We sell office equipment and need a flatbed colour scanner that turns paper originals and book pages into files on a computer.
It will stand on desks in offices and homes; we plan to buy 200,000 a year.

1. Originals: it reads the full face of A4 and US Letter, so at least 216 x 297 mm.
2. Resolution: 1200 dpi across the page and 2400 dpi along it, the top settings of our scanning software.
3. Books: text in a fold that stands 5 mm above the glass must stay readable. The lid must lie level over a book 20 mm thick, and stay open unaided.
4. Pressing: users push books flat. The glass must take 100 N along the spine of an open book.
5. Size: no more than 320 x 480 x 100 mm when closed, knobs and screw heads included, leads excluded.
6. Mass: no more than 4 kg, so that one person moves it easily.
7. Connections: 220 to 240 V mains through a standard lead with a C13 connector, without a separate adapter, and USB through a type B plug. It must comply with IEC 62368-1.
8. Controls: power and start are on the machine, within reach from the front.
9. Transport: whatever moves inside must be held within 2 mm. The user does this from outside, without a special tool.
10. Service: the case opens with one screwdriver and no more than four screws.
11. Climate: it works from 10 to 35 °C and survives 60 °C in a delivery van.
12. Life: 60,000 scans.
13. Cost: no more than 45 euros ex works, without packaging.

**Design reasoning**

**What the page, the book and the van ask for**

At 1200 dpi, 216 mm is 10,205 points across. At 2400 dpi, one step along the page is 25.4/2400 = 0.0106 mm. The loads are 100 N on the glass, an allowance of 3 N for moving the optics, and whatever the motor can push if it runs into a stop.

**Decisions**

1. **Seeing into the fold: a lens, not a contact sensor.** A contact sensor is thin and cheap, but its rod lenses take in light over 10 degrees or more each way. At 5 mm off the glass the blur is 2 x 5 x tan 10° = 1.8 mm, and text is lost. A 33 mm F5.6 lens, 231 mm of light path from the page, has a 5.9 mm pupil: 5.9 x 5/236 = 0.12 mm. The sensor has six rows of 5340 pixels of 7 µm, two staggered rows a colour. At 6 to 1 that samples every 3.5 µm x 6 = 21 µm, or 1209 dpi.

2. **Folding 270 mm of light.** Page to sensor is 231 + 38.5 mm, plus 1 mm for the glass. With one mirror, about 227 mm would lie flat in the carriage; with 297 mm of travel that makes 524 mm, over the 480 allowed. Four mirrors give five reflections, because the second is used twice. The lens then sits 21 mm behind the reading line and the sensor board 62 mm behind it. The carriage moves 306 mm, from a white reference strip at the rear to just past the window's front edge.

3. **One ground shaft and one plain rail.** Two ground shafts would have to be set parallel, and the second adds cost. Two sintered bronze bushes run on a 7.95 mm steel shaft at the right, and a shoe slides on a stamped rail 205 mm to the left. A drag of 0.5 N at the shoe loads each bush with 0.5 x 205/43 = 2.4 N. At a friction of 0.2 that costs 2 x 0.2 x 2.4 = 1 N, within the 3 N allowed, so it does not jam. The belt pulls 4.6 mm beside the shaft and 17 mm below it; at 3 N the larger offset adds 3 x 17/43 = 1.2 N a bush.

4. **Steps of 1/2400 inch.** A 1.8 degree motor in eighth steps turns 0.225 degrees. Straight on a 20-tooth MXL pulley (40.64 mm a turn) that is 0.0254 mm, 2.4 times too coarse. Gears of 20, 52 and 48 teeth, module 0.5, divide it by 2.4, to 0.0106 mm. They also raise the force: 0.06 N m x 2.4/6.47 mm = 22 N at standstill, before losses. The centres stand 0.15 mm wide and each tooth is 0.05 mm thin. That leaves 0.2 mm of backlash for the nylon idler to swell into when warm and damp. Scans run one way, so the backlash is taken up.

5. **Tension without a setting tool.** The front pulley's bracket slides on the base. A spring stretched by 12.5 mm pulls it with about 22 N, then one screw locks it. That is at most 11 N a belt run; I expect about 6.5 N after friction, because the spring pulls 33 mm to one side of the belt. The same bracket holds the shaft's front end in a sliding hole, which saves a part.

6. **Glass that takes a book.** The 256 x 322 x 3 mm pane lies on two screwed ledges, so no tape carries load. Along the middle, 100 N gives (100 x 246/4)/(322 x 3²/6) = 13 MPa and 0.6 mm of sag, with 4 mm free above the carriage's cover. If one ledge takes all of it, its lip levers each of the four screws with 25 x 13.6/4 = 85 N. Over 2.7 mm of full thread, that loads the plastic to 4.6 MPa in shear; ABS gives way at about 20.

7. **Steel below, plastic above.** The base is 1 mm galvanised steel: it is earthed, stiff and closed under the mains parts. A top and lid in the same sheet would weigh about 2 kg against about 0.8 kg in ABS, and break the 4 kg limit. The housing is flame-retardant ABS with a 2.5 mm deck. The plinth stands back under the bowed front, where the housing's mould could not form it without a slide, so it is a separate panel.

8. **Mains inside, switched on the low-voltage side.** The lamp's inverter takes 4 W, the motor 2 x 0.67² x 5.6 = 5 W and the boards about 10 W, so a 25 W, 24 V enclosed supply serves. It stands on edge at the left, where the carriage's wing clears it by 1.5 mm. The front key switches a signal, so no mains wire runs to the front.

9. **A lid that rises.** It turns on two posts that slide in blind sockets. For a 20 mm book about 23 mm of post stays in the socket. It rests open at 101 degrees on the posts' heels.

10. **Locking from outside.** A knob with a coin slot, in the left wall, turns a hook a quarter turn round a peg on the carriage. The hook's face is an arc about the knob's axis, 0.3 mm from the peg, so a push from the peg can't turn it. Along the travel that is 0.3 x 24.1/15.5 = 0.5 mm of play. The play of the knob in its bore and of the bushes on the shaft brings it to about 1 mm.

11. **Three hooks and two screws.** The housing hooks into the base's front flange with its rear raised 14 degrees, swings down, and takes two M3 screws at the rear.

**Making 200,000 a year**

- Injection moulding: housing, panel, lid, posts, ledges, button surround, knob and keys in ABS; carriage in glass-filled PBT; its cover in PC-ABS; lock lever, pinion and pulleys in acetal; idler in PA6; light guide in acrylic. It asks for even walls, draft, and slides for side holes.
- Progressive stamping in coated strip: base, rail, brackets and shield. Each has one thickness, with inside bends of about that radius. The belt clamp is stamped in stainless spring strip.
- Turning and grinding: the shaft. Cold heading: the wheel pins. Coiling: the springs.
- Die cutting: mat, badge, tapes, white strip, slide strip and reflector.
- Etching, machine placing and soldering: the three circuit boards.
- Bought: glass, mirrors, lens, sensor, lamp and inverter, motor, belt, bushes, supply and its terminal cover, inlet and its insulated receptacles, switches and fasteners.

**Order of assembly**

1. Fit standoffs, feet and cable clips to the base. Screw the leads to the supply and clip on its terminal cover. Add the rail, supply, inlet and earth lead, and push the two live leads on the inlet.
2. Fit the panel board, then the main board and its shield.
3. Build up both brackets with their wheels and screw them down, the front one loosely.
4. Fit bushes, mirrors, lens and sensor to the carriage. Focus on the live signal and lock the lens; add inverter, lamp and cover.
5. Set the carriage in, pass the shaft through from the front, and fit the nut.
6. Lay the belt on, hook the spring, tighten the bracket, clamp the belt.
7. Clip on the front panel. Fit glass, ledges and controls to the housing, hook it on and screw it.
8. Plug in the lid.

**Check against the brief**

1. Reading area: met; the window is 217.9 x 298.9 mm at its narrowest, for 216 x 297.
2. Resolution: sampling met, 1209 and 2400 dpi; sharpness to be tested.
3. Books: 0.12 mm blur, legibility to be tested. Lid over 20 mm: met if the book reaches under the lid's middle; over a smaller one it can tip, and the posts would need a grip in their sockets. Stays open: met, at 101 degrees its centre of mass is more than 200 x sin 11° = 38 mm behind the pivot.
4. 100 N: met for a single press with the spine along the middle of the pane, at 13 MPa of the 0.89 x 45/1.8 = 22 that float glass is allowed; how far 60,000 presses lower that is to be worked out. To be tested: a spine across the pane near its free edge, and a load at a corner, where one ledge screw may take most of it. That is up to 100 x 13.6/4 = 340 N, or 18 MPa in its thread, too near the limit: the ledges need another screw at each end.
5. Size: met, 286 x 432 x 90 mm of 320 x 480 x 100.
6. Mass: estimated at 3.5 kg; to be weighed.
7. Connections: mains met by a C14 inlet and a built-in supply, whose order must name 220 to 240 V; USB missed: it has its opening and its room on the main board, but the board's circuit and the placing of its parts, the USB socket among them, are still to be worked out. The model has only the bare board. IEC 62368-1: to be tested.
8. Controls: met for reach, with the key in the front and the start button on top just behind it; their circuit waits for the main board.
9. Transport: about 1 mm of play at nominal sizes, of 2 allowed; what moulding tolerances and 60 °C do to the hook's 0.3 mm gap must be added before it is met. Shocks to be tested.
10. Service: met, two screws.
11. Climate: to be tested, gears and mirror bonds first.
12. Life: to be tested; 60,000 scans are 37 km on the bushes.
13. Cost: not costed; pieces, tools and labour must be priced before release. The single shaft, stamped rail, unpainted mouldings and shared front bracket serve it.

Trade-offs, and what they leave open:
- The lock holds the carriage on the side far from its bushes, so a hard knock may leave the knob stiff. The force on peg, hook and wall is to be worked out, and the weakest thickened.
- Unlocked and upside down, the carriage's left side drops until a silicone lamp cap meets the glass.
- The mirrors need a soft silicone; a hard glue would bow or shear them.
- With the housing off, nothing backs the mains inlet's plate, so it must be held when plugging in on the bench. That brings a hand close to 230 V, so insulated receptacles cover the inlet's two live tabs, and a clip-on cover lies over the supply's terminals, with a gap of 3.2 mm for the wires. The earth tab stays bare. The plate still needs a brace of its own, so that no hand has to hold it.
- The belt clamp is held on by a barb only 0.5 mm high. A light push across the belt may undo it; the belt itself pulls along the clamp, not that way. The barb must be made higher before release.

design.py (build123d, millimetres) builds the pieces and their assembly, and ends with product, the parts list, where each made piece names the folder of its shop programs. Its other words: bodies: what moves as one, the first standing still; joins: how the copies of a body hold; joints: a tree, each at 0 in the pose drawn; holds_by: the pair that keeps a setting, or hand, or load; stops: copies that meet at the end of a range; couples: gears, screws, belts and cables; followers: pushed along until they touch; springs: their two ends; cables: drawn only; order: each copy with the way it comes from, and how far; show: about six seconds of the product at work; comes_out: pulls right out; in_place: wound, tied or threaded where it sits; carries: the load of its use; yearly: how many are made in a year; spec: the ratings, loads, sizes and flows of such a product; turn: leaves its place by turning; aside: pushed off its place meanwhile. Part 1 of 3:

FILE: design.py
"""Flatbed colour image scanner, A4/Letter. x across, y from the front to the rear, z up."""
import math
from functools import cache

from build123d import *


CUT, KEEP = Mode.SUBTRACT, Mode.INTERSECT
UP, BELOW, LEFT, RIGHT, FRONT, BEHIND = (0, 0, 1), (0, 0, -1), (-1, 0, 0), (1, 0, 0), (0, -1, 0), (0, 1, 0)
DRAFT = 1

# Housing
WIDTH, LENGTH, BOW, CORNER, EDGE, WALL = 283, 423, 8, 3.6, 2, 2.5
HEM_Z, SEAM_Z, DECK_Z, BAND, STEP = 2, 24, 75.5, 7.5, 0.5  # the walls step in at the seam and at the top band
RAMP_Y, RAMP = 45, 6.5  # the deck falls toward the front from here, by this angle
AXIS_X = 8  # middle of the window and of the optics
WINDOW_W, WINDOW_Y = 218, (42, 341)  # takes A4 and Letter
GLASS_W, GLASS_Y, GLASS_T, TAPE_T, TAPE_W = 256, (35, 357), 3, 0.5, 6
GLASS_Z = DECK_Z - WALL - TAPE_T
LEDGE_X, LEDGE_Y, LEDGE_T, LEDGE_Z = 132.6, 190, 2, GLASS_Z - GLASS_T  # the screws' line of the two ledges that carry the glass
LEDGE_SCREWS, LEDGE_HOLE, LEDGE_SLOT = [92 * (k - 1.5) for k in range(4)], 2.6, 4.4
HOOKS_X, HOOK_Z, HOOK_H, HOOK_TILT, RIBS_Y = (-45, 15, 75), 14, 5, 14, (40, 115, 190, 290, 400)  # the housing unhooks when its rear is raised by the tilt
BACKSTOPS_X, BACKSTOP_Z = (-33, 27, 87), (25.5, 29)  # where the front wall bears on the base

# Lid
LID_W, LID_Y, LID_Z, LID_T = 272, (3, 421.6), 76.2, 2.3
LID_ROWS = [(0, 80, 0.3), (100, 81.6, 1.6), (424, 81.8, 10)]  # y, height of the edges, crown
TAIL, NOTCH_AT, NOTCH_R = 6, (-122, -19), 45  # slope of the rear facet; the corner left free for the button
PIVOT, PIVOT_D, PIVOT_L, LID_OPEN = Vector(415.4, 67), 3, 20, 101  # in (y, z)
HINGES_X, HINGE_W, HINGE_T, SOCKET_Z, SILL_Z = (-64, 64), 22, 7.6, 30, 56.5  # posts that slide in blind sockets
KNUCKLE_W, KNUCKLE_R, HEEL = 13.4, 3.6, Vector(LID_Y[1], 77.5)  # the knuckle's back runs up to the lid's rear edge
BADGE, BADGE_Y = 30, 95
SCOOP_W, SCOOP_Y, SCOOP_Z, SCOOP_FALL = 100, (41, 60), 80.3, 5
MAT_T = 4

# Controls
LEAF = [(-137.5, -1), (-134.5, 15.5), (-120, 25), (-96, 18), (-78.5, -6)]  # the button surround, seen from above
LIP = [(-138.5, 68), (-110, 58), (-78, 68)]  # and from the front
GATE_FLAT = 0.4  # off the surround's rear tip, so that its gate's stub clears the housing
BUTTON_AT, BUTTON_D, BUTTON_Z = (-116, 11), 14, 73
STROKE, CLICK = 1.25, 0.25  # the stroke ends with the switch's own travel
GUIDE_AT, GUIDE_D = (-98.5, 12), 4.4
WELL_Z, WELL_SCREWS = 57, [(-130, 7.5), (-89.5, 4)]
FLANGE_Z = WELL_Z + STROKE + 2.1  # the button's flange stays 0.9 clear of the well's floor
KEY_X, KEY_Z, KEY_W, KEY_H, KEY_Y, KEY_STROKE = -78.5, 16.5, 32, 9.5, 2, 2.5
KNOB_Y, KNOB_Z, KNOB_D, LOCK_TURN = 363.5, 41, 26, 90
HUB_D, HUB_L, LUG_R, STEM_D = 8, 11, 10, 3.8  # the knob's hub and stop lug, and the button's stem
LEVER_Z, LEVER_L, LOCK_SPRING, LOCK_SPRING_L = (-3.4, -8.6), 12.6, (11, 0.9), 5.8  # from the wall's face inward

# Base and what stands on it
SHEET, FOOT_H, TRAY_X, TRAY_Y = 1, 3, 138.5, (3, 419.4)
FLOOR = FOOT_H + SHEET
SIDE_Z, FRONT_Z, REAR_Z, CARRIER_Y = 18, 22, 27, (200, 216)
STANDOFF_D, STANDOFF_H, BOARD_T, LOCK_T = 4.2, 4, 1.6, 0.8
BOARD_Z = FOOT_H + STANDOFF_H
BOARD_TOP = BOARD_Z + BOARD_T
FEET = [(x, y) for x in (-122, 122) for y in (55, 390)]
MAIN_X, MAIN_Y, MAIN_SCREWS = (-55, 65), (337, 418), [(x, y) for x in (-49, 59) for y in (343, 406)]
PANEL_X, PANEL_Y, PANEL_SCREWS = (-125, -57), (5.5, 40), [(-116, 26), (-64, 26)]
SHIELD_X, SHIELD_Y, SHIELD_Z, SHIELD_T = (-59, 69), (336, 415), 18, 0.6
SHIELD_SCREWS = [(x, y) for x in (SHIELD_X[0] - 6.5, SHIELD_X[1] + 6.5) for y in (355, 372)]
RAIL_X, RAIL_Y, RAIL_Z, RAIL_SCREWS = -78, (46, 366), 21, [(-91, 90), (-91, 354)]
SUPPLY_X, SUPPLY_Y, SUPPLY_Z, SUPPLY_PITCH, SUPPLY_SCREWS = -105, 270, 30, 55, [(-114, 222), (-114, 322)]
INLET_X, INLET_Z, EARTH_AT = -112, 26, (-110, 352)
INLET_TOP, INLET_RIBS_X = INLET_Z + 21, (INLET_X - 16, INLET_X + 16)  # the upper edge of the inlet's plate, and the housing's ribs that back it
USB_X, USB_Z, HOME_X, FLAT_X = 5, BOARD_TOP + 5.5, 0, 30
SUPPLY_PLUG_X, KEYS_PLUG_X, MOTOR_PLUG_X, PANEL_PLUG_X = -38, -20, 47, -78
REAR_SCREWS_X, REAR_SCREW_Z, REAR_SEAT_Y = (-87, 87), 20, 422
FLAT_CLIP, PANEL_CLIPS, MOTOR_CLIP, SUPPLY_CLIP, TIE_AT = (FLAT_X, 190), [(-68, 90), (-60, 280)], (91, 343), (-62, 324), Vector(-121, 325, 45)
CLIP_H, RIDING_CLIPS = 3.6, [(FLAT_X - AXIS_X, y) for y in (-18, 48)]

# Drive by gears and an MXL belt; an eighth of a 1.8 degree step moves the carriage 1/2400 inch
MODULE, PINION_N, IDLER_N, WHEEL_N, GEAR_W = 0.5, 20, 52, 48, 4
PITCH, PULLEY_N, BELT_N, BELT_W, BELT_T, PULLEY_W = 2.032, 20, 360, 4.8, 0.64, 6
PITCH_R = PULLEY_N * PITCH / (2 * math.pi)
PULLEY_R, SPAN = PITCH_R - 0.254, (BELT_N - PULLEY_N) * PITCH / 2
PLATE_X, PLATE_T, COLLAR, COLLAR_D = 111, 1.2, 3, 6
CLAMP_T, CLAMP_R, BUSH_D, BUSH_L, BUSH_SEAT, TAB_W = 0.3, 1.8, 12, 6, 11.98, 18
SPINDLE_D, SPINDLE_FLAT, PINION_GRIP, PINION_W = 5, 2, 0.09, 5.5
GEAR_X = PLATE_X + PLATE_T + COLLAR + 0.2
BELT_X = GEAR_X + GEAR_W + PULLEY_W / 2
IDLER_WAY, MOTOR_WAY = -27, 14  # from the drive pulley to the idler, and on to the motor
SPREAD = 0.15  # the gears' centres stand this much wider, for the idler to swell when warm and damp
RETURN_AT = Vector(16, 31)
DRIVE_AT = RETURN_AT + (SPAN, 0)
IDLER_AT = DRIVE_AT + Vector(MODULE * (WHEEL_N + IDLER_N) / 2 + SPREAD, 0).rotate(Axis.Z, IDLER_WAY)
MOTOR_AT = IDLER_AT + Vector(MODULE * (IDLER_N + PINION_N) / 2 + SPREAD, 0).rotate(Axis.Z, MOTOR_WAY)
MOTOR_S, MOTOR_L, MOTOR_PITCH, MOTOR_BOSS = 28, 32, 23, 22  # NEMA 11
PIN_D, PIN_L, SHANK_D, GROOVE_D, GROOVE_W, CLIP_AT = 4, 16.4, 3, 3.2, 0.65, 14.7  # groove for DIN 6799 3.2
IDLER_L = CLIP_AT - COLLAR - 0.4
GATE_AT, GATE_PAD = (4.7, 0), 2.6  # the wheels are gated on their backs, outside the pin's collar, where nothing runs
DRIVE_SCREWS, RETURN_SCREW, RETURN_TAB = [(100, 361), (100, 378)], (101, 39), (101, 12)
SPRING_X, SPRING_Z, SPRING_L = 89, 11, 42
BELT_SPRING, BUTTON_SPRING = (6.5, 0.9), (8, 0.5)  # outside diameter, wire
SHAFT_X, SHAFT_Z, SHAFT_D, SHAFT_L = 127, 54, 7.95, 363
THREAD_D, THREAD_P, THREAD_L, RUN_OUT, CHAMFER = 5, 0.8, 8.5, 1.2, 0.6

# Carriage, from the reading line at the middle of the optics
HOME_Y, END_Y = 347, 41
TUB_X, TUB_REAR_X, TUB_Y, TUB_Z, TUB_T = 95, 68, (-23, 30, 53.5), (23, 63.5), 2
BAY_Y, BUSH_Y, FOOT_Y, FOOT_T = (-7, 16), (-22, 25), -8, 3.7
PEG_AT, PEG_D, PEG_X, WING_X, WING_Z = (1, 59.5), 4.6, (-136.6, -141.8), -131, (57, 58.6)
POSE_Y = RETURN_AT.X + 129.5 * PITCH - FOOT_Y
COVER_SCREWS, COVER_SEAT_Z, INVERTER_SCREWS, INVERTER_Z = [(-80, 21), (80, 21)], 61.1, [(-60, 14), (-33, 36)], 34
LAMP_Y, LAMP_Z, LAMP_X, CAP_STEM, TROUGH_Y, TROUGH_Z = 6, 64, 116, 4, (-4.5, 13.5), (59.6, 61.2)
SLOPE_Y, PLUG_X = (9.4, 8.6), -84  # where the trough's back rises at 45 degrees, outside and inside; the window for the lamp's plug
SENSOR_SPAN, SENSOR_SCREWS, SENSOR_HOLE, LEAD_HOLE, LEAD_HOLE_D = ((-41, 41), (-12.5, 15.5)), [(-35, 0), (35, 0)], 4.6, (46, 43), 8
FOCAL, REDUCTION, OPTIC_Z, LENS_D, MIRROR_T = 33, 6, 37, 14, 3

# The folded light path in (y, z): original, mirror 1, 2, 3, 2 again, 4, lens
RAY = [Vector(0, GLASS_Z), Vector(0, 29.5), Vector(-9, 55.5), Vector(47, 56.5)]


def facing(k):
    """The normal of the mirror that turns the light at RAY[k]."""
    return ((RAY[k - 1] - RAY[k]).normalized() + (RAY[k + 1] - RAY[k]).normalized()).normalized()


RAY.append(RAY[2] + facing(2).rotate(Axis.Z, -90) * 9)
DOWN = (RAY[4] - RAY[3]) - facing(2) * 2 * (RAY[4] - RAY[3]).dot(facing(2))
RAY.append(RAY[4] + DOWN * ((OPTIC_Z - RAY[4].Y) / DOWN.Y))
LENS_Y = RAY[5].X + FOCAL * (1 + REDUCTION) + GLASS_T / 3 - sum((b - a).length for a, b in zip(RAY, RAY[1:]))
RAY.append(Vector(LENS_Y, OPTIC_Z))
SENSOR_Y = round(LENS_Y + FOCAL * (1 + 1 / REDUCTION) + 2.5, 1)  # the board's face, 2.5 behind the pixels
SLEEVE_Y, SLEEVE_D, SLEEVE_Z = (LENS_Y - 3.5, LENS_Y + 6), LENS_D + 0.2, OPTIC_Z + 0.1  # the lens slides 1.5 each way in it for focus
LENS_SCREW = Vector(0, sum(SLEEVE_Y) / 2, OPTIC_Z + LENS_D / 2 + 5)
INSERT_D, INSERT_L = 4, 4  # brass heat-set insert M3 for the lens's screw
MIRRORS = [(RAY[1], facing(1), 182, 7), ((RAY[2] + RAY[4]) / 2, facing(2), 170, 18), (RAY[3], facing(3), 112, 10), (RAY[5], facing(5), 46, 12)]  # middle, normal, length, width

HALF, INNER = WIDTH / 2, WIDTH / 2 - 2.8
DECK = Plane((0, RAMP_Y, DECK_Z)).rotated((RAMP, 0, 0))
KNOB = Plane((-HALF + (KNOB_Z - SEAM_Z) * math.tan(math.radians(DRAFT)), KNOB_Y, KNOB_Z), (0, -1, 0), (-1, 0, math.tan(math.radians(DRAFT))))
FACET = Plane((0, LID_Y[1], LID_ROWS[-1][1] - 0.3)).rotated((-TAIL, 0, 0))
REFLECTOR = Plane((0, SLOPE_Y[1], TROUGH_Z[1])).rotated((45, 0, 0))
BADGE_PLANE = Plane((0, BADGE_Y, 82.4)).rotated((1.6, 0, 0))


def drawn(face, z0, z1, draft=DRAFT):
    """The face, drawn from z0 up or down to z1; it narrows on the way by the draft."""
    way = (0, 0, abs(z1 - z0))
    face = face if face.normal_at().Z > 0 else -face
    solid = Solid.extrude_taper(face, way, draft) if draft else Solid.extrude(face, way)
    return Pos(0, 0, z0) * (solid if z1 > z0 else solid.mirror(Plane.XY))


def block(x, y, z, draft=0, r=0, mode=Mode.ADD):
    """A box between pairs of sizes, with upright corners of radius r, that narrows from z[0] to z[1]."""
    with BuildSketch() as plan:
        with Locations((sum(x) / 2, sum(y) / 2)):
            Rectangle(abs(x[1] - x[0]), abs(y[1] - y[0]))
        if r:
            fillet(plan.vertices(), r)
    add(drawn(plan.face(), *z, draft), mode=mode)


def post(at, d, z, draft=0, mode=Mode.ADD, on=Plane.XY):
    """A round boss or hole of diameter d at z[0], that narrows to z[1]."""
    height = abs(z[1] - z[0])
    start = Plane((*tuple(at)[:2], z[0]), (1, 0, 0), (0, 0, z[1] - z[0]))
    solid = Solid.make_cone(d / 2, d / 2 - height * math.tan(math.radians(draft)), height, start) if draft else Solid.make_cylinder(d / 2, height, start)
    add(on * solid, mode=mode)


def about(middle, size):
    return middle - size / 2, middle + size / 2


def polar(r, degrees):
    return Vector(r, 0).rotate(Axis.Z, degrees)


def prism(on, points, span, r=0, mode=Mode.ADD):
    """An outline on a plane, drawn between two distances from it."""
    with BuildSketch(on.offset(span[0])) as outline:
        Polygon(*points, align=None)
        if r:
            fillet(outline.vertices(), r)
    extrude(outline.sketch, span[1] - span[0], dir=on.z_dir, mode=mode)


def flange(at, out, up, width, height, t, r=None):
    """A leg bent from a sheet's edge. at: the middle of that edge, on the face outside the bend; height counts from that face."""
    r = r or t
    with BuildSketch(Plane(at, out, Vector(out).cross(Vector(up)))) as section:
        with Locations((0, r + t)):
            Circle(r + t)
            Circle(r, mode=CUT)
            Rectangle(r + t, r + t, align=(Align.MIN, Align.MAX), mode=KEEP)
        if height > r + t:
            with Locations((r, r + t)):
                Rectangle(t, height - r - t, align=Align.MIN)
    extrude(section.sketch, width / 2, both=True)


REAR = Plane((0, 0, 0), (-1, 0, 0), (0, 1, 0))  # seen from behind: (-x, z), and y for the distance


# ---------------------------------------------------------------- housing, lid and controls

def outline(inset):
    """The housing's plan at the seam, with its bowed front."""
    with BuildSketch() as plan:
        with BuildLine():
            ThreePointArc((inset - HALF, inset), (0, inset - BOW), (HALF - inset, inset))
            Polyline((HALF - inset, inset), (HALF - inset, LENGTH - inset), (inset - HALF, LENGTH - inset), (inset - HALF, inset))
        make_face()
        fillet(plan.vertices(), max(CORNER - inset, 1.5))
    return plan.face()


@cache
def shell(inset, drop, edge=0):
    """The housing's body above the seam, inset from the walls and dropped from the deck."""
    with BuildPart() as body:
        add(drawn(outline(inset), SEAM_Z, DECK_Z + 1))
        with BuildSketch(Plane.YZ) as side:
            top = DECK_Z - drop
            Polygon((-20, 0), (LENGTH + 5, 0), (LENGTH + 5, top), (RAMP_Y, top), (-20, top - (RAMP_Y + 20) * math.tan(math.radians(RAMP))), align=None)
            fillet([v for v in side.vertices() if abs(v.X - RAMP_Y) < 0.01], 60)
        extrude(amount=WIDTH, both=True, mode=KEEP)
        if edge:
            walls = [face for face in body.faces() if abs(face.normal_at().Z) < 0.5]
            fillet([e for face in walls for e in face.edges() if e.center().Z > DECK_Z - 10], edge)
    return body.part


def leaf(grow):
    with BuildSketch() as plan:
        with BuildLine():
            ThreePointArc(*LEAF[:3])
            ThreePointArc(*LEAF[2:])
            Polyline(LEAF[-1], (LEAF[-1][0], -15), (LEAF[0][0], -15), LEAF[0])
        make_face()
        if grow:
            offset(amount=grow, kind=Kind.INTERSECTION)
    return plan.face()


def lip(drop):
    """All that lies above the lower edge of the surround's lip."""
    with BuildPart() as above:
        with BuildSketch(Plane.XZ):
            with BuildLine():
                edge = ThreePointArc(*[(x, z - drop) for x, z in LIP])
                Polyline(edge @ 1, (LIP[2][0], 100), (LIP[0][0], 100), edge @ 0)
            make_face()
        extrude(amount=40, both=True)
    return above.part


def well():
    """The room for the surround and its button."""
    with BuildPart() as room:
        add(drawn(outline(3.6), DECK_Z + 1, WELL_Z))
        add(lip(0.2))
        add(drawn(leaf(0.3), DECK_Z + 1, WELL_Z), mode=KEEP)
    return room.part


def sector(r0, r1, a0, a1):
    """A part of a ring, added to the open sketch."""
    with BuildLine() as rim:
        inner, outer = CenterArc((0, 0), r0, a0, a1 - a0), CenterArc((0, 0), r1, a0, a1 - a0)
        Line(inner @ 0, outer @ 0)
        Line(inner @ 1, outer @ 1)
    make_face(rim.edges())


def lock_holes():
    # The knob's bore, and the slot whose ends stop its lug
    with BuildPart() as holes:
        with BuildSketch(KNOB):
            sector(LUG_R - 1.5, LUG_R + 1.5, 180 - 15, 180 + 15 + LOCK_TURN)
            Circle(HUB_D / 2 + 0.15)
        extrude(amount=4, both=True)
    return holes.part


def top_openings():
    # The window, and for each hinge a blind socket with a flared mouth and a notch for the knuckle
    with BuildPart() as rooms:
        block(about(AXIS_X, WINDOW_W), WINDOW_Y, (DECK_Z + 1, DECK_Z - WALL), DRAFT, 1)
        front, back = about(PIVOT.X, HINGE_T + 0.6)
        for x in HINGES_X:
            block(about(x, HINGE_W + 0.6), (front, back), (DECK_Z + 1, SOCKET_Z), 0.55)
            block(about(x, HINGE_W + 3.6), (front - 1.5, back), (DECK_Z + 0.5, DECK_Z - 1.5), 40)
            block(about(x, KNUCKLE_W + 1.6), (PIVOT.X, LENGTH + 2), (DECK_Z + 1, SILL_Z), DRAFT)
    return rooms.part


def rear_notches():
    # For the mains inlet and the USB plug
    with BuildPart() as notches:
        block(about(INLET_X, 33.5), (LENGTH - 5, LENGTH + 5), (0, INLET_Z + 19), DRAFT)
        block(about(USB_X, 18), (LENGTH - 5, LENGTH + 5), (0, SEAM_Z), DRAFT)
    return notches.part


def inlet_rib(x):
    # Its tip reaches down inside the inlet's plate, over a lead-in, and takes the push of the mains plug
    face, tip, root = TRAY_Y[1] - SHEET - 0.3, INLET_TOP - 6, INLET_TOP + 1
    with BuildPart() as rib:
        block(about(x, 2.2), (face - 10, LENGTH), (DECK_Z, tip), 0.55)
        prism(Plane.YZ, [(face - 3.1, tip - 1.5), (face - 0.1, tip + 1.5), (face, root), (LENGTH, root), (LENGTH, tip - 1.5)], about(x, 3), 0.8, CUT)
    return rib.part

def make_housing():
    with BuildPart() as housing:
        add(shell(0, BAND))
        add(shell(STEP, 0, EDGE))
        add(shell(HALF - INNER, WALL), mode=CUT)
        with BuildPart():  # skirt on the sides and rear; its front is a piece of its own
            block(about(0, WIDTH + 2 * STEP), (-10, LENGTH + STEP), (SEAM_Z, HEM_Z), DRAFT, CORNER + STEP)
            block(about(0, 2 * INNER + 0.9), (-20, LENGTH - 2.35), (HEM_Z - 1, SEAM_Z), DRAFT, 1.9, CUT)
            block(about(0, 2 * WIDTH), (-20, TRAY_Y[0] + 0.6), (HEM_Z - 1, SEAM_Z + 1), DRAFT, mode=CUT)
        block(about(0, GLASS_W + 3), (GLASS_Y[0] - 1.5, 60), (DECK_Z - WALL - 3, DECK_Z - WALL), mode=CUT)  # flat seat for the glass
        with BuildPart():  # what hangs from the deck
            add(drawn(leaf(2.1), DECK_Z, WELL_Z - 2))  # well under the surround
            block((-HALF, WELL_SCREWS[0][0] - 3.5), (-5, 30), (WELL_Z - 3, DECK_Z + 1), DRAFT, mode=CUT)
            for x in HINGES_X:  # sockets
                block(about(x, HINGE_W + 4.4), (PIVOT.X - HINGE_T / 2 - 2.2, LENGTH), (DECK_Z, SOCKET_Z - 2), 0.55)
            for side in (-1, 1):
                for y in LEDGE_SCREWS:  # bosses for the ledges, tied to the wall
                    post((side * LEDGE_X, LEDGE_Y + y), 5.4, (DECK_Z, LEDGE_Z), DRAFT)
                    block((side * LEDGE_X, side * HALF), about(LEDGE_Y + y, 2.4), (DECK_Z, LEDGE_Z), DRAFT)
                for y in (GLASS_Y[0] - 2.5, GLASS_Y[1] + 2.5):  # stops at the glass's ends
                    block(about(side * 60, 10), about(y, 1.6), (DECK_Z, LEDGE_Z), DRAFT)
                for y in RIBS_Y:  # these stand on the base's side flanges
                    block((side * HALF, side * (TRAY_X - 1.5)), about(y, 2.2), (DECK_Z, SEAM_Z), 0.55)
            for x in HOOKS_X:
                block(about(x, 2.6), (-BOW - 2, 12.5), (DECK_Z, BACKSTOP_Z[0]), 0.55)
            for x in BACKSTOPS_X:  # a push on the front wall goes through these into the base, and leaves the toes where they are
                block(about(x, 2.6), (-BOW - 2, TRAY_Y[0] + 0.2), (DECK_Z, BACKSTOP_Z[0]), 0.55)
            for x in INLET_RIBS_X:
                add(inlet_rib(x))
            add(shell(1.6, 1.2), mode=KEEP)
        for side in (-1, 1):
            for y in RIBS_Y:
                block((side * (INNER + 1), side * (TRAY_X - SHEET)), about(y, 1.2), (SEAM_Z, SIDE_Z), 0.55)
            for y in LEDGE_SCREWS:
                post((side * LEDGE_X, LEDGE_Y + y), 1.75, (LEDGE_Z, DECK_Z - 1), mode=CUT)
        for x in HOOKS_X:  # their toes swing through the base's front flange
            tip, heel, top = TRAY_Y[0] - 1.3, TRAY_Y[0] + 2.5, HOOK_Z - 0.4
            block(about(x, 1.6), (tip - 0.4, 12), (BACKSTOP_Z[0], SEAM_Z))
            block(about(x, 1.6), (TRAY_Y[0] + 1.8, 12), (SEAM_Z, top - HOOK_H), 0.55)
            prism(Plane.YZ, [(tip, top - HOOK_H), (heel, top - HOOK_H), (heel, top), (TRAY_Y[0], top), (tip, top - 0.8)], about(x, 1.3))
        for x in REAR_SCREWS_X:  # seats for the rear screws
            block(about(x, 10), (TRAY_Y[1] - 0.45, LENGTH - 1.5), (DECK_Z - WALL, REAR_SCREW_Z - 4.5), 0.55)
            post((-x, REAR_SCREW_Z), 3.4, (LENGTH + 1, LENGTH - 5), mode=CUT, on=REAR)
            post((-x, REAR_SCREW_Z), 7, (LENGTH + 1, REAR_SEAT_Y), mode=CUT, on=REAR)
        for room in (well(), top_openings(), rear_notches(), lock_holes()):
            add(room, mode=CUT)
        for at, d in [(BUTTON_AT, STEM_D + 0.3), (GUIDE_AT, GUIDE_D + 0.3)] + [(at, 3.2) for at in WELL_SCREWS]:
            post(at, d, (WELL_Z, WELL_Z - 2.5), mode=CUT)
        with BuildSketch(KNOB):  # the field that shows the knob's quarter turn
            Ellipse(26, 22)
            Circle(KNOB_D / 2 + 3, mode=CUT)
            with Locations((0, -2)):
                Rectangle(30, 30, align=Align.MIN, mode=KEEP)
        extrude(amount=1, both=True, mode=CUT)
    return housing.part


def make_glass_ledge():
    # Its top lies on z = 0 and its screws on x = 0; the lip toward -x carries the glass
    with BuildPart() as ledge:
        block((GLASS_W / 2 - 5 - LEDGE_X, 4), (LEDGE_SCREWS[0] - 6, LEDGE_SCREWS[-1] + 6), (0, -LEDGE_T), DRAFT, 1)
        with BuildSketch():  # one round hole locates it; slots take up the two mouldings' difference in length
            with Locations((0, LEDGE_SCREWS[1])):
                Circle(LEDGE_HOLE / 2)
            with Locations(*[(0, y) for y in LEDGE_SCREWS if y != LEDGE_SCREWS[1]]):
                SlotOverall(LEDGE_SLOT, LEDGE_HOLE, rotation=90)
        extrude(amount=-LEDGE_T, mode=CUT)
    return ledge.part


def key_window():
    """Chamfered at its sides and foot."""
    (x0, x1), (z0, z1) = about(KEY_X, KEY_W + 1.2), about(KEY_Z, KEY_H + 1.2)
    with BuildPart() as window:
        for y, flare in ((-1, 3), (KEY_Y - 0.2, 0), (4, 0)):
            with BuildSketch(Plane.XZ.offset(-y)):
                Polygon((x0 - flare, z0 - 0.8 * flare), (x1 + flare, z0 - 0.8 * flare), (x1 + flare, z1), (x0 - flare, z1), align=None)
        loft(ruled=True)
    return window.part


def make_front_panel():
    """The flat plinth under the bow; it hangs on the base's front flange."""
    back = TRAY_Y[0] - 0.05
    with BuildPart() as panel:
        block(about(0, WIDTH + 2 * STEP), (0, 20), (SEAM_Z, HEM_Z), DRAFT, CORNER)
        prism(Plane.YZ, [(back - 0.3, HEM_Z), (25, HEM_Z), (25, SEAM_Z), (back, SEAM_Z)], about(0, 2 * WIDTH), mode=CUT)
        with BuildSketch(Plane.XY.offset(FRONT_Z)):  # ledge that closes the bow from below
            with BuildLine():
                ledge = ThreePointArc((22 - HALF, 1), (0, 3.3 - BOW), (HALF - 22, 1))
                Line(ledge @ 1, ledge @ 0)
            make_face()
        extrude(amount=SEAM_Z - FRONT_Z, dir=UP)
        for x in (-128, -15, 45, 120):  # clips over the flange
            block(about(x, 12), (2, back + 3), (SEAM_Z, FRONT_Z), DRAFT)
            block(about(x, 11.8), (back + SHEET + 0.25, back + 2.9), (FRONT_Z, FRONT_Z - 3), DRAFT)
        stop = KEY_Y + 6 + KEY_STROKE + 0.5  # a roof with two lips that catch the key if it is pushed askew
        block(about(KEY_X, KEY_W), (2, stop + 2.5), (SEAM_Z, FRONT_Z), DRAFT)
        for side in (-1, 1):
            block((KEY_X + side * 5, KEY_X + side * (KEY_W / 2 - 0.2)), (stop, stop + 2.4), (FRONT_Z, KEY_Z - 3.5), DRAFT)
        for side in (-1, 1):  # ribs at the flange's ends
            block((side * (TRAY_X - 3.9), side * (TRAY_X - 2.3)), (2, back + 1.6), (SEAM_Z, FRONT_Z - 6), DRAFT)
        for x in (*HOOKS_X, SPRING_X):  # room for the housing's toes and the spring's hook
            block(about(x, 4), (back - 1.7, back + 1), (HEM_Z, HOOK_Z + 1), DRAFT, mode=CUT)
        add(key_window(), mode=CUT)
    return panel.part


@cache
def lid_body(inset):
    with BuildPart() as body:
        for y, edge, crown in LID_ROWS:
            with BuildSketch(Plane.XZ.offset(-y)):
                with BuildLine():
                    top = ThreePointArc((-LID_W / 2 - 1, edge - inset), (0, edge + crown - inset), (LID_W / 2 + 1, edge - inset))
                    Polyline(top @ 1, (LID_W / 2 + 1, 60), (-LID_W / 2 - 1, 60), top @ 0)
                make_face()
        loft()
        with BuildSketch() as plan:
            with Locations((0, sum(LID_Y) / 2)):
                Rectangle(LID_W - 2 * inset, LID_Y[1] - LID_Y[0] - 2 * inset)
            with Locations(NOTCH_AT):
                Circle(NOTCH_R + inset, mode=CUT)
            fillet(plan.vertices(), 0.8 if inset else 1.5)
        add(drawn(plan.face(), LID_Z - bool(inset), 95), mode=KEEP)
        split(bisect_by=FACET.offset(-inset), keep=Keep.BOTTOM)
    return body.part


def skirt_relief(side):
    """The side skirt sweeps up at the rear."""
    with BuildPart() as relief:
        with BuildSketch(Plane.YZ.offset(side * (LID_W / 2 - 4))):
            with BuildLine():
                rise = Spline((397, LID_Z - 0.3), (412, LID_Z + 2.5), tangents=[(1, 0.1), (1, 0)])
                Polyline(rise @ 1, (LID_Y[1] - LID_T, LID_Z + 2.5), (LID_Y[1] - LID_T, LID_Z - 0.3), rise @ 0)
            make_face()
        extrude(amount=30, dir=(side, 0, 0))
    return relief.part


def scoop(wall):
    """The finger scoop: its floor falls from a straight edge to a bowed wall."""
    half, length = SCOOP_W / 2 + wall, SCOOP_Y[1] - SCOOP_Y[0] + wall
    with BuildPart() as dish:
        with BuildSketch(Plane((0, SCOOP_Y[0], SCOOP_Z - wall)).rotated((-SCOOP_FALL, 0, 0))):
            with BuildLine():
                back = ThreePointArc((-half, 3 + wall), (0, length), (half, 3 + wall))
                Polyline(back @ 1, (half, -wall), (-half, -wall), back @ 0)
            make_face()
        extrude(amount=6, taper=-10)
    return dish.part


def knuckle_back(turn=0):
    """The flat back of a knuckle in (y, z), from its nose to the lid's rear edge, with the lid opened by turn."""
    reach = HEEL - PIVOT
    nose = reach.normalized().rotate(Axis.Z, -math.degrees(math.acos(KNUCKLE_R / reach.length))) * KNUCKLE_R
    return [PIVOT + point.rotate(Axis.Z, -turn) for point in (nose, reach)]


def knuckle():
    # Four plates, tied by a web; their backs stop on the hinge, and they run forward under the skin as ribs
    nose, heel = knuckle_back()
    front = PIVOT.X - KNUCKLE_R
    with BuildPart() as lug:
        for k in range(4):
            block(about((k - 1.5) * (KNUCKLE_W - 1.6) / 3, 1.6), (375, LENGTH), (HEEL.Y + 11, PIVOT.Y - KNUCKLE_R), 0.55)
        block(about(0, KNUCKLE_W - 1), about(PIVOT.X, 1.8), (HEEL.Y + 11, PIVOT.Y + KNUCKLE_R - 0.5), 0.55)
        with BuildSketch(Plane.YZ):
            Polygon(nose, heel, (heel.X, 90), (370, 90), (370, GLASS_Z + MAT_T), (front - 0.2, GLASS_Z + MAT_T), (front, PIVOT.Y), align=None)
            with Locations(PIVOT):
                Circle(KNUCKLE_R)
                Circle(PIVOT_D / 2 + 0.12, mode=CUT)
        extrude(amount=KNUCKLE_W, both=True, mode=KEEP)
        split(bisect_by=FACET.offset(-1), keep=Keep.BOTTOM)
    return lug.part


def make_lid():
    with BuildPart() as lid:
        add(lid_body(0))
        add(lid_body(LID_T), mode=CUT)
        with BuildPart():  # ribs that carry the mat, and pads under the scoop and badge
            for k in range(-4, 5):
                block(about(26 * k, 1.4), (WINDOW_Y[0] + 3, LID_Y[1]), (92, GLASS_Z + MAT_T), 0.55)
            for y in (120, 195, 270, WINDOW_Y[1] - 4):
                block(about(0, LID_W), about(y, 1.4), (92, GLASS_Z + MAT_T), 0.55)
            add(scoop(1.8))
            with BuildSketch(BADGE_PLANE):
                RectangleRounded(BADGE + 4, BADGE + 4, 2)
            extrude(amount=-LID_T)
            add(lid_body(1), mode=KEEP)
        for side in (-1, 1):
            add(skirt_relief(side), mode=CUT)
        block(about(0, LID_W), (PIVOT.X - 8, LENGTH), (LID_Z - 1, HEEL.Y), mode=CUT)  # swings clear of the housing's rear edge
        with Locations(*[(x, 0) for x in HINGES_X]):
            add(knuckle())
        with BuildSketch(BADGE_PLANE):
            RectangleRounded(BADGE + 0.4, BADGE + 0.4, 0.7)
        extrude(amount=3, mode=CUT)
        add(scoop(0), mode=CUT)
    return lid.part


def make_hinge():
    # A forked post with a pointed foot. Its heel stands on the housing's sill, and the open lid's knuckle lies on that heel
    foot, top, half, t = SOCKET_Z + 1, PIVOT.Y + HINGE_T / 2, HINGE_W / 2, HINGE_T / 2
    nose, heel = knuckle_back(LID_OPEN)
    low, tail = (nose + (heel - nose) * ((y - nose.X) / (heel.X - nose.X)) for y in (PIVOT.X + 1, LENGTH - 0.8))
    with BuildPart() as hinge:
        with BuildSketch(mode=Mode.PRIVATE) as face:
            side = [(half - 2.8, foot), (half - 0.3, foot + 5), (half, top)]
            Polygon(*side, *[(-x, z) for x, z in side[::-1]], align=None)
        for way in (-1, 1):
            add(REAR * drawn(face.face(), PIVOT.X, PIVOT.X + way * (t + 1)))
        with BuildSketch(Plane.YZ):
            side = [(t - 2.3, foot + 0.2), (t - 0.3, foot + 5), (t, PIVOT.Y)]
            Polygon(*[(PIVOT.X + y, z) for y, z in side], *[(PIVOT.X - y, z) for y, z in side[::-1]], align=None)
            with Locations(PIVOT):
                Circle(t - 0.1)
        extrude(amount=HINGE_W, both=True, mode=KEEP)
        prism(Plane.YZ, [(PIVOT.X, SILL_Z), (tail.X, SILL_Z), tail, low, (PIVOT.X, low.Y)], about(0, KNUCKLE_W))
        prism(Plane.YZ, [(PIVOT.X - 5, low.Y - 0.1), low, tail, (tail.X, top), (PIVOT.X - 5, top)], about(0, KNUCKLE_W + 0.5), mode=CUT)
        for x in about(0, half - 1):  # cored from the front
            add(REAR * drawn(Pos(x, (foot + 5 + SILL_Z + 2) / 2) * Face.make_rect(7, SILL_Z + 2 - foot - 5), PIVOT.X - t, PIVOT.X + 1), mode=CUT)
        post(PIVOT, PIVOT_D - 0.05, about(0, HINGE_W + 1), mode=CUT, on=Plane.YZ)
    return hinge.part


def make_surround():
    with BuildPart() as surround:
        add(drawn(leaf(0), WELL_Z, DECK_Z + 1, 0))
        add(lip(0), mode=KEEP)
        add(shell(0, 0, EDGE), mode=KEEP)
        add(shell(2.4, 2), mode=CUT)
        split(bisect_by=Plane.XZ.offset(GATE_FLAT - LEAF[2][1]))
        with BuildPart() as under:  # barrel, tube and screw bosses
            post(BUTTON_AT, BUTTON_D + 3.6, (DECK_Z, FLANGE_Z), DRAFT)
            post(GUIDE_AT, GUIDE_D + 3.4, (DECK_Z, WELL_Z + 1.8), DRAFT)
            for at in WELL_SCREWS:
                post(at, 6.2, (DECK_Z, WELL_Z), 0.55)
            add(shell(1, 1), mode=KEEP)
        post(BUTTON_AT, BUTTON_D + 0.55, (WELL_Z, DECK_Z), 0.55, CUT)
        post(GUIDE_AT, GUIDE_D + 0.35, (WELL_Z, DECK_Z), 0.55, CUT)
        for at in WELL_SCREWS:
            post(at, 2.4, (WELL_Z, WELL_Z + 12), 0.55, CUT)
        for (x, y), d, rim in ((BUTTON_AT, BUTTON_D, 2.5), (GUIDE_AT, GUIDE_D, 1.1)):  # dished rims
            with Locations(DECK * Pos(x, (y - RAMP_Y) / math.cos(math.radians(RAMP)))):
                Cone(d / 2 - 0.5, d / 2 + rim, 0.8, align=(Align.CENTER, Align.CENTER, Align.MAX), mode=CUT)
    return surround.part


def make_start_button():
    """The flange's top lies on z = 0."""
    top, tip = BUTTON_Z - FLANGE_Z, BOARD_TOP + 5 - CLICK + STROKE - FLANGE_Z
    with BuildPart() as button:
        post((0, 0), BUTTON_D + 0.1, (0, top), 0.55)
        fillet(button.edges().sort_by(Axis.Z)[-1], 1.2)
        post((0, 0), BUTTON_D + 2.6, (0, -1.2))  # flange and stem
        post((0, 0), BUTTON_D - 3, (-1.2, top - 2), DRAFT, CUT)
        post((0, 0), STEM_D, (top - 2, tip), 0.55)
    return button.part


def make_light_guide():
    """The collar's underside lies on z = 0."""
    with BuildPart() as guide:
        post((0, 0), GUIDE_D + 0.1, (0, DECK_Z - (RAMP_Y - GUIDE_AT[1]) * math.tan(math.radians(RAMP)) - WELL_Z), 0.55)
        fillet(guide.edges().sort_by(Axis.Z)[-1], 0.6)
        post((0, 0), GUIDE_D + 2.4, (0, 1.5))  # collar and rod down to the LED
        post((0, 0), GUIDE_D, (0, BOARD_TOP + 6.5 - WELL_Z), 0.55)
    return guide.part


def make_power_key():
    """Its face lies on z = 0 and looks up."""
    with BuildPart() as key:
        block(about(0, KEY_W), about(0, KEY_H), (-6, 0), DRAFT, 1)
        fillet(key.edges().group_by(Axis.Z)[-1], 0.6)
        block(about(0, KEY_W - 3), about(0, KEY_H - 2.6), (-6, -1.6), DRAFT, mode=CUT)
        block(about(0, 5.4), about(0, KEY_H - 2), (-1.6, -6), DRAFT)  # socket for the switch's 2.8 square stem
        block(about(0, 2.76), about(0, 2.76), (-6, -3), mode=CUT)
        for x in about(0, KEY_W - 8):  # legs that keep it captive behind the base's flange
            block(about(x, 4), (-KEY_H / 2 - 2.3, 1 - KEY_H / 2), (-6, -2.6), DRAFT)
    return key.part


def make_lock_knob():
    """The head bears on the wall at z = 0; the pointer shows along x."""
    with BuildPart() as knob:
        post((0, 0), KNOB_D, (0, 2.2), 3)
        chamfer(knob.edges().sort_by(Axis.Z)[-1], 0.7)
        block(about(0, 2.6), about(0, 11.5), (2.2, 0.9), 3, mode=CUT)
        prism(Plane.XY, [(6.5, -2.8), (10.5, 0), (6.5, 2.8)], (1.5, 2.2), mode=CUT)
        post((0, 0), HUB_D, (0, -HUB_L), 0.55)  # hub with two flats, and the stop lug
        for side in (-1, 1):
            block((-5, 5), (side * 3, side * 5), (-HUB_L, 3 - HUB_L), mode=CUT)
        post((0, 0), 2.4, (-HUB_L, -0.3), 0.55, CUT)
        with BuildSketch():
            sector(LUG_R - 1.2, LUG_R + 1.2, 180 - 15, 180 + 15)
        extrude(amount=2.5, dir=(0, 0, -1))
    return knob.part


def make_lock_lever():
    # In the knob's coordinates. The hook stands inward from its arm, and lies in front of the peg's way up when it is free.
    # A ramp leads onto an arc about the axis, so the peg can't turn it; the cup seats the friction spring
    reach = math.hypot(KNOB_Y - HOME_Y - PEG_AT[0], PEG_AT[1] - KNOB_Z) + PEG_D / 2 + 0.3
    (face, back), (tail, land, tip) = LEVER_Z, (a - LOCK_TURN for a in (43, 55, 76))
    outside = [polar(reach + 3, tail), polar(reach + 3.6, 60 - LOCK_TURN), polar(reach + 4.7, tip)]
    with BuildPart() as lever:
        with BuildSketch(Plane.XY.offset(face)):
            with BuildLine():
                ThreePointArc(*outside)
                Polyline(outside[2], polar(7, tip + 75), (0, 0), polar(7, tail - 75), outside[0])
            make_face()
        extrude(amount=2.5, dir=BELOW)
        with BuildSketch(mode=Mode.PRIVATE) as hook:
            with BuildLine():
                ThreePointArc(*outside)
                arc = CenterArc((0, 0), reach, tail, land - tail)
                ramp = ThreePointArc(arc @ 1, polar(reach + 1.4, (land + tip) / 2), polar(reach + 3.5, tip))
                Line(ramp @ 1, outside[2])
                Line(outside[0], arc @ 0)
            make_face()
        add(drawn(hook.face(), face - 2.5, -HUB_L, 0.55))
        post((0, 0), 16, (face, back - 2), DRAFT)
        post((0, 0), 12, (back, -LEVER_L), DRAFT)
        post((0, 0), LOCK_SPRING[0] + 1, LEVER_Z, DRAFT, CUT)
        with BuildSketch(Plane.XY.offset(-HUB_L)):
            Circle(HUB_D / 2 + 0.05)
            Rectangle(HUB_D + 1, 6.1, mode=KEEP)
        extrude(amount=3, mode=CUT)
        post((0, 0), 3.2, (-HUB_L, -LEVER_L), mode=CUT)
    return lever.part


def film(width, length, t, r=1):
    """A die-cut pad or strip, lying on z = 0."""
    with BuildPart() as strip:
        block(about(0, width), about(0, length), (0, t), r=r)
    return strip.part


def make_badge():
    return film(BADGE, BADGE, 0.5, 0.5)


def make_mat():
    return film(WINDOW_W - 4, WINDOW_Y[1] - WINDOW_Y[0] - 4, MAT_T, 2)


def make_glass_tape():
    return film(TAPE_W, WINDOW_Y[1] - GLASS_Y[0], TAPE_T)


def make_front_tape():
    return film(WINDOW_W, TAPE_W, TAPE_T)


def make_white_strip():
    return film(WINDOW_W + 12, GLASS_Y[1] - WINDOW_Y[1] - 2, TAPE_T)


def make_slide_strip():
    return film(7, RAIL_Y[1] - RAIL_Y[0] - 2, 0.5)


# ---------------------------------------------------------------- steel chassis

TAPPED = [(at, 3) for at in RAIL_SCREWS + SUPPLY_SCREWS + SHIELD_SCREWS + DRIVE_SCREWS + [RETURN_SCREW]] + [(EARTH_AT, 4)]
COLLAR_H, LANCE = 1.1, (3, 5)  # a collar holds four turns of M3, all that a hole in this sheet gives

def make_base():
    x, y0, y1 = TRAY_X - 2 * SHEET, TRAY_Y[0] + 2 * SHEET, TRAY_Y[1] - 2 * SHEET
    with BuildPart() as base:
        block((-x, x), (y0, y1), (FOOT_H, FLOOR))
        for side in (-1, 1):
            for a, b in ((y0 + 2, CARRIER_Y[0]), (CARRIER_Y[1], y1 - 2)):
                flange((side * x, (a + b) / 2, FOOT_H), (side, 0, 0), (0, 0, 1), b - a, SIDE_Z - FOOT_H, SHEET)
        flange((0, y0, FOOT_H), (0, -1, 0), (0, 0, 1), 2 * x - 4, FRONT_Z - FOOT_H, SHEET)
        flange((0, y1, FOOT_H), (0, 1, 0), (0, 0, 1), 2 * x - 4, REAR_Z - FOOT_H, SHEET)
        # front: tabs behind the housing's wall, notch for the key, slots for the housing's hooks, eye for the belt spring
        for stop in BACKSTOPS_X:
            block(about(stop, 14), (TRAY_Y[0], TRAY_Y[0] + SHEET), (FRONT_Z, BACKSTOP_Z[1]))
        block(about(KEY_X, KEY_W + 3), (0, y0), (KEY_Z - KEY_H / 2 - 0.75, FRONT_Z), mode=CUT)
        for hook in HOOKS_X:
            block(about(hook, 3), (0, y0), (HOOK_Z - HOOK_H - 1, HOOK_Z), mode=CUT)
        post((-SPRING_X, SPRING_Z), 2, (0, y0), mode=CUT, on=REAR)
        # rear: cut-outs for the IEC C14 inlet and the USB type B socket, and two tapped collars
        block((2 - x, INLET_X + 19), (TRAY_Y[1] - SHEET, TRAY_Y[1]), (REAR_Z, INLET_TOP))
        block(about(INLET_X, 27.5), (y1, LENGTH), about(INLET_Z, 32), mode=CUT)
        block(about(USB_X, 13.5), (y1, LENGTH), about(USB_Z, 12.5), mode=CUT)
        for screw in REAR_SCREWS_X:
            post((-screw, REAR_SCREW_Z), 3 + SHEET, (TRAY_Y[1], TRAY_Y[1] - SHEET - COLLAR_H), on=REAR)
            post((-screw, REAR_SCREW_Z), 3, (LENGTH, y1 - 2), mode=CUT, on=REAR)
        for at, d in TAPPED:
            post(at, d + SHEET, (FLOOR, FOOT_H - COLLAR_H))
            post(at, d, (FLOOR, 0), mode=CUT)
        for at in MAIN_SCREWS + PANEL_SCREWS:  # for the self-clinching standoffs
            post(at, STANDOFF_D, (FLOOR, FOOT_H), mode=CUT)
        (a, root), (w, length) = RETURN_TAB, LANCE  # lanced tab that guides the return bracket
        block(about(a, w), (root, root + length), (FOOT_H, FLOOR), mode=CUT)
        block(about(a, w), about(root, SHEET), (FOOT_H, FOOT_H + SHEET / 2 + length))
    return base.part


def make_rail():
    web = RAIL_X - 6
    with BuildPart() as rail:
        block((web + 2, RAIL_X + 4), RAIL_Y, (RAIL_Z - SHEET, RAIL_Z))
        flange((web + 2, sum(RAIL_Y) / 2, RAIL_Z), (-1, 0, 0), (0, 0, -1), RAIL_Y[1] - RAIL_Y[0], 10, SHEET)
        for x, y in RAIL_SCREWS:  # two legs; the harnesses pass between them
            block((web, web + SHEET), about(y, 24), (FLOOR + 2, RAIL_Z - 10))
            flange((web + SHEET, y, FLOOR + 2), (0, 0, -1), (-1, 0, 0), 24, 13, SHEET)
            post((x, y), 3.4, (FLOOR, FLOOR + SHEET), mode=CUT)
    return rail.part


def make_supply_bracket():
    (_, y0), (_, y1) = SUPPLY_SCREWS
    with BuildPart() as bracket:
        prism(Plane.YZ, [(y0 - 7, FLOOR + 2), (y1 + 7, FLOOR + 2), (y1 + 7, 20), (y1 - 12, 54), (y0 + 8, 54), (y0 - 7, 20)], (SUPPLY_X, SUPPLY_X + SHEET))
        for x, y in SUPPLY_SCREWS:
            flange((SUPPLY_X + SHEET, y, FLOOR + 2), (0, 0, -1), (-1, 0, 0), 14, 16, SHEET)
            post((x, y), 3.4, (FLOOR, FLOOR + SHEET), mode=CUT)
        for y in about(SUPPLY_Y, 44):  # two wide feet prop it against leaning into the carriage's way
            flange((SUPPLY_X, y, FLOOR + 2), (0, 0, -1), (1, 0, 0), 30, 16, SHEET)
        for y in about(SUPPLY_Y, SUPPLY_PITCH):
            post((y, SUPPLY_Z), 3.4, (SUPPLY_X, SUPPLY_X + SHEET), mode=CUT, on=Plane.YZ)
    return bracket.part


def make_main_shield():
    t, y, length = SHIELD_T, sum(SHIELD_Y) / 2, SHIELD_Y[1] - SHIELD_Y[0]
    with BuildPart() as shield:
        block((SHIELD_X[0] + 2 * t, SHIELD_X[1] - 2 * t), SHIELD_Y, (SHIELD_Z - t, SHIELD_Z))
        for side, x in zip((-1, 1), SHIELD_X):
            flange((x - side * 2 * t, y, SHIELD_Z), (side, 0, 0), (0, 0, -1), length, SHIELD_Z - FLOOR - 2 * t, t)
            flange((x - side * t, y, FLOOR + 2 * t), (0, 0, -1), (side, 0, 0), length, 11.5, t)
        flange((FLAT_X, SHIELD_Y[0], SHIELD_Z), FRONT, BELOW, 20, 4, t)  # a round edge under the flat cable
        block(about(HOME_X, 18), (SHIELD_Y[0], HOME_Y + 6), (SHIELD_Z - t, SHIELD_Z), mode=CUT)  # the home sensor and the USB socket stand through it
        block(about(USB_X, 16), (TRAY_Y[1] - 19, SHIELD_Y[1]), (SHIELD_Z - t, SHIELD_Z), mode=CUT)
        for at in SHIELD_SCREWS:
            post(at, 3.4, (FLOOR, FLOOR + t), mode=CUT)
    return shield.part


def bracket(plate, foot_x, foot_y, stop_y, way):
    """What both shaft brackets share: an upright plate, its foot, and the tab at stop_y that ends the carriage's travel."""
    t = PLATE_T
    block((foot_x, PLATE_X - t), foot_y, (FLOOR, FLOOR + t))
    flange((PLATE_X - t, sum(foot_y) / 2, FLOOR), (1, 0, 0), (0, 0, 1), foot_y[1] - foot_y[0], 0, t)
    prism(Plane.YZ, [(foot_y[0], FLOOR + 2 * t), (foot_y[1], FLOOR + 2 * t), *plate], (PLATE_X, PLATE_X + t))
    flange((PLATE_X, stop_y - way * 2 * t, SHAFT_Z), (0, way, 0), (1, 0, 0), TAB_W, SHAFT_X + 7.5 - PLATE_X, t)


def make_drive_bracket():
    t, stop, top = PLATE_T, HOME_Y + BUSH_Y[1] + 2, SHAFT_Z + TAB_W / 2
    with BuildPart() as drive:
        bracket([(417, 42), (395, top), (stop + 2 * t, top), (stop + 2 * t, 42), (362, 42), (355, 36)], 93, (355, 417), stop, -1)
        post((-SHAFT_X, SHAFT_Z), THREAD_D + 0.1, (stop, stop + t), mode=CUT, on=REAR)
        screws = [(MOTOR_AT + (a, b), 2.7) for a in about(0, MOTOR_PITCH) for b in about(0, MOTOR_PITCH)]
        for at, d in [(DRIVE_AT, SHANK_D + 0.1), (IDLER_AT, SHANK_D + 0.1), (MOTOR_AT, MOTOR_BOSS + 0.1)] + screws:
            post(at, d, (PLATE_X, PLATE_X + t), mode=CUT, on=Plane.YZ)
        for at in DRIVE_SCREWS:
            post(at, 3.4, (FLOOR, FLOOR + t), mode=CUT)
    return drive.part


def make_return_bracket():
    t, stop, top, ear = PLATE_T, END_Y + BUSH_Y[0] - 2, SHAFT_Z + TAB_W / 2, TRAY_Y[0] + SHEET + SPRING_L
    with BuildPart() as idle:
        bracket([(ear - t, 18), (23, 24), (23, 38), (stop - 2 * t, 41), (stop - 2 * t, top), (6.5, top)], SPRING_X - 6, (6.5, ear - t), stop, 1)
        post((-SHAFT_X, SHAFT_Z), 8.1, (stop - t, stop), mode=CUT, on=REAR)
        post(RETURN_AT, SHANK_D + 0.1, (PLATE_X, PLATE_X + t), mode=CUT, on=Plane.YZ)
        flange((SPRING_X, ear - t, FLOOR), (0, 1, 0), (0, 0, 1), 9, SPRING_Z + 4.5 - FLOOR, t)
        post((-SPRING_X, SPRING_Z), 2, (ear, ear + t), mode=CUT, on=REAR)
        with BuildSketch(Plane.XY.offset(FLOOR)):  # slots: the spring tensions the belt before the screw is tightened
            with Locations(RETURN_SCREW, RETURN_TAB):
                SlotCenterToCenter(4, 3.2, rotation=90)
        extrude(amount=t, mode=CUT)
    return idle.part


# ---------------------------------------------------------------- drive

def make_guide_shaft():
    """Its shoulder lies on z = 0, and the M5 end points up."""
    with BuildPart() as shaft:
        post((0, 0), SHAFT_D, (0, -SHAFT_L))
        post((0, 0), THREAD_D, (0, THREAD_L))
        ends = shaft.edges().filter_by(GeomType.CIRCLE).sort_by(Axis.Z)
        chamfer([ends[0], ends[-1]], CHAMFER)
    return shaft.part


def make_gear_pin(staked=True):
    """The collar bears on the bracket at z = 0."""
    head_d, head_h = 4.5, 0.8
    with BuildPart() as pin:
        post((0, 0), COLLAR_D, (0, COLLAR))
        post((0, 0), PIN_D - 0.05, (0, PIN_L))
        chamfer(pin.edges().sort_by(Axis.Z)[-1], 0.3)
        post((0, 0), PIN_D, (CLIP_AT, CLIP_AT + GROOVE_W), mode=CUT)
        post((0, 0), GROOVE_D, (CLIP_AT, CLIP_AT + GROOVE_W))
        post((0, 0), SHANK_D, (0, -PLATE_T - (0 if staked else head_h * (head_d / SHANK_D) ** 2)))
        if staked:
            post((0, 0), head_d, (-PLATE_T, -PLATE_T - head_h))
    return pin.part


def gear(teeth, width):
    """Involute teeth of 20 degrees, each 0.05 thin for backlash; one tooth lies on x."""
    pitch = MODULE * teeth / 2
    base, root, tip = pitch * math.cos(math.radians(20)), pitch - 1.25 * MODULE, pitch + MODULE

    def roll(r):
        a = math.acos(min(base / r, 1))
        return math.degrees(math.tan(a) - a)

    flank = [(r, 90 / teeth - math.degrees(0.025 / pitch) + roll(pitch) - roll(r)) for r in (root, pitch, tip)]
    rise, fall = ([polar(r, side * a) for r, a in flank] for side in (-1, 1))
    with BuildLine() as tooth:
        ThreePointArc(*rise)
        Line(rise[2], fall[2])
        ThreePointArc(*fall)
        Line(fall[0], rise[0].rotate(Axis.Z, 360 / teeth))
    extrude(Face(Wire([turn * edge for turn in PolarLocations(0, teeth) for edge in tooth.edges()])), width, dir=(0, 0, 1))


def running_bore(length):
    """Narrowest in the middle, where two core pins meet."""
    d = PIN_D + 0.15 + length * math.tan(math.radians(0.55))
    for end in (0, length):
        post((0, 0), d, (end, length / 2), 0.55, CUT)


def pulley():
    """MXL teeth above the gear or flange, a pad beside the hub for the gate, and the bore."""
    with BuildSketch(Plane.XY.offset(GEAR_W)) as rim:
        Circle(PULLEY_R)
        with PolarLocations(PULLEY_R, PULLEY_N, 180 / PULLEY_N):
            Polygon((0.1, -0.68), (0.1, 0.68), (-0.64, 0.4), (-0.64, -0.4), align=None, mode=CUT)
    extrude(rim.sketch, PULLEY_W)
    post(GATE_AT, GATE_PAD, (GEAR_W, 0), DRAFT)
    running_bore(GEAR_W + PULLEY_W)


def make_pinion():
    with BuildPart() as pinion:
        gear(PINION_N, PINION_W)
        with BuildSketch():  # pressed on the motor's shaft of 5, with its flat
            Circle((SPINDLE_D - PINION_GRIP) / 2)
            split(bisect_by=Plane.YZ.offset(SPINDLE_FLAT), keep=Keep.BOTTOM)
        extrude(amount=PINION_W, mode=CUT)
    return pinion.part


def make_idler_gear():
    with BuildPart() as idler:
        gear(IDLER_N, GEAR_W - 0.3)
        post((0, 0), MODULE * IDLER_N - 5, (GEAR_W, 2), DRAFT, CUT)
        post((0, 0), 8, (0, IDLER_L), DRAFT)
        running_bore(IDLER_L)
    return idler.part


def make_drive_pulley():
    with BuildPart() as drive:
        gear(WHEEL_N, GEAR_W)
        post((0, 0), MODULE * WHEEL_N - 5, (0, 2), DRAFT, CUT)
        post((0, 0), 8, (2, 0))
        pulley()
    return drive.part


def make_return_pulley():
    with BuildPart() as idle:
        post((0, 0), 16, (GEAR_W, GEAR_W - 1.5))
        post((0, 0), 8, (GEAR_W, 0), DRAFT)
        pulley()
    return idle.part


def make_pulley_flange():
    with BuildPart() as disc:
        post((0, 0), 16, (0, 1.2))
        post((0, 0), PIN_D + 0.15, (0, 1.2), mode=CUT)
    return disc.part


def make_belt_clamp():
    """A spring clip over the belt and the carriage's toothed foot; its bends begin at x = 0, and it grips from z = 0 up."""
    t, r, gap = CLAMP_T, CLAMP_R, FOOT_T + BELT_T - 0.3
    with BuildPart() as clamp:
        block((-10, 0), about(0, 10), (-t, 0))
        flange((0, 0, -t), (1, 0, 0), (0, 0, 1), 10, gap + t - r, t, r)
        flange((r + t, 0, gap - r), (0, 0, 1), (-1, 0, 0), 10, 8, t, r)
        block((-7.6, -4.4), about(0, 3.4), (-t, 0), mode=CUT)  # catches the barb under the foot
    return clamp.part
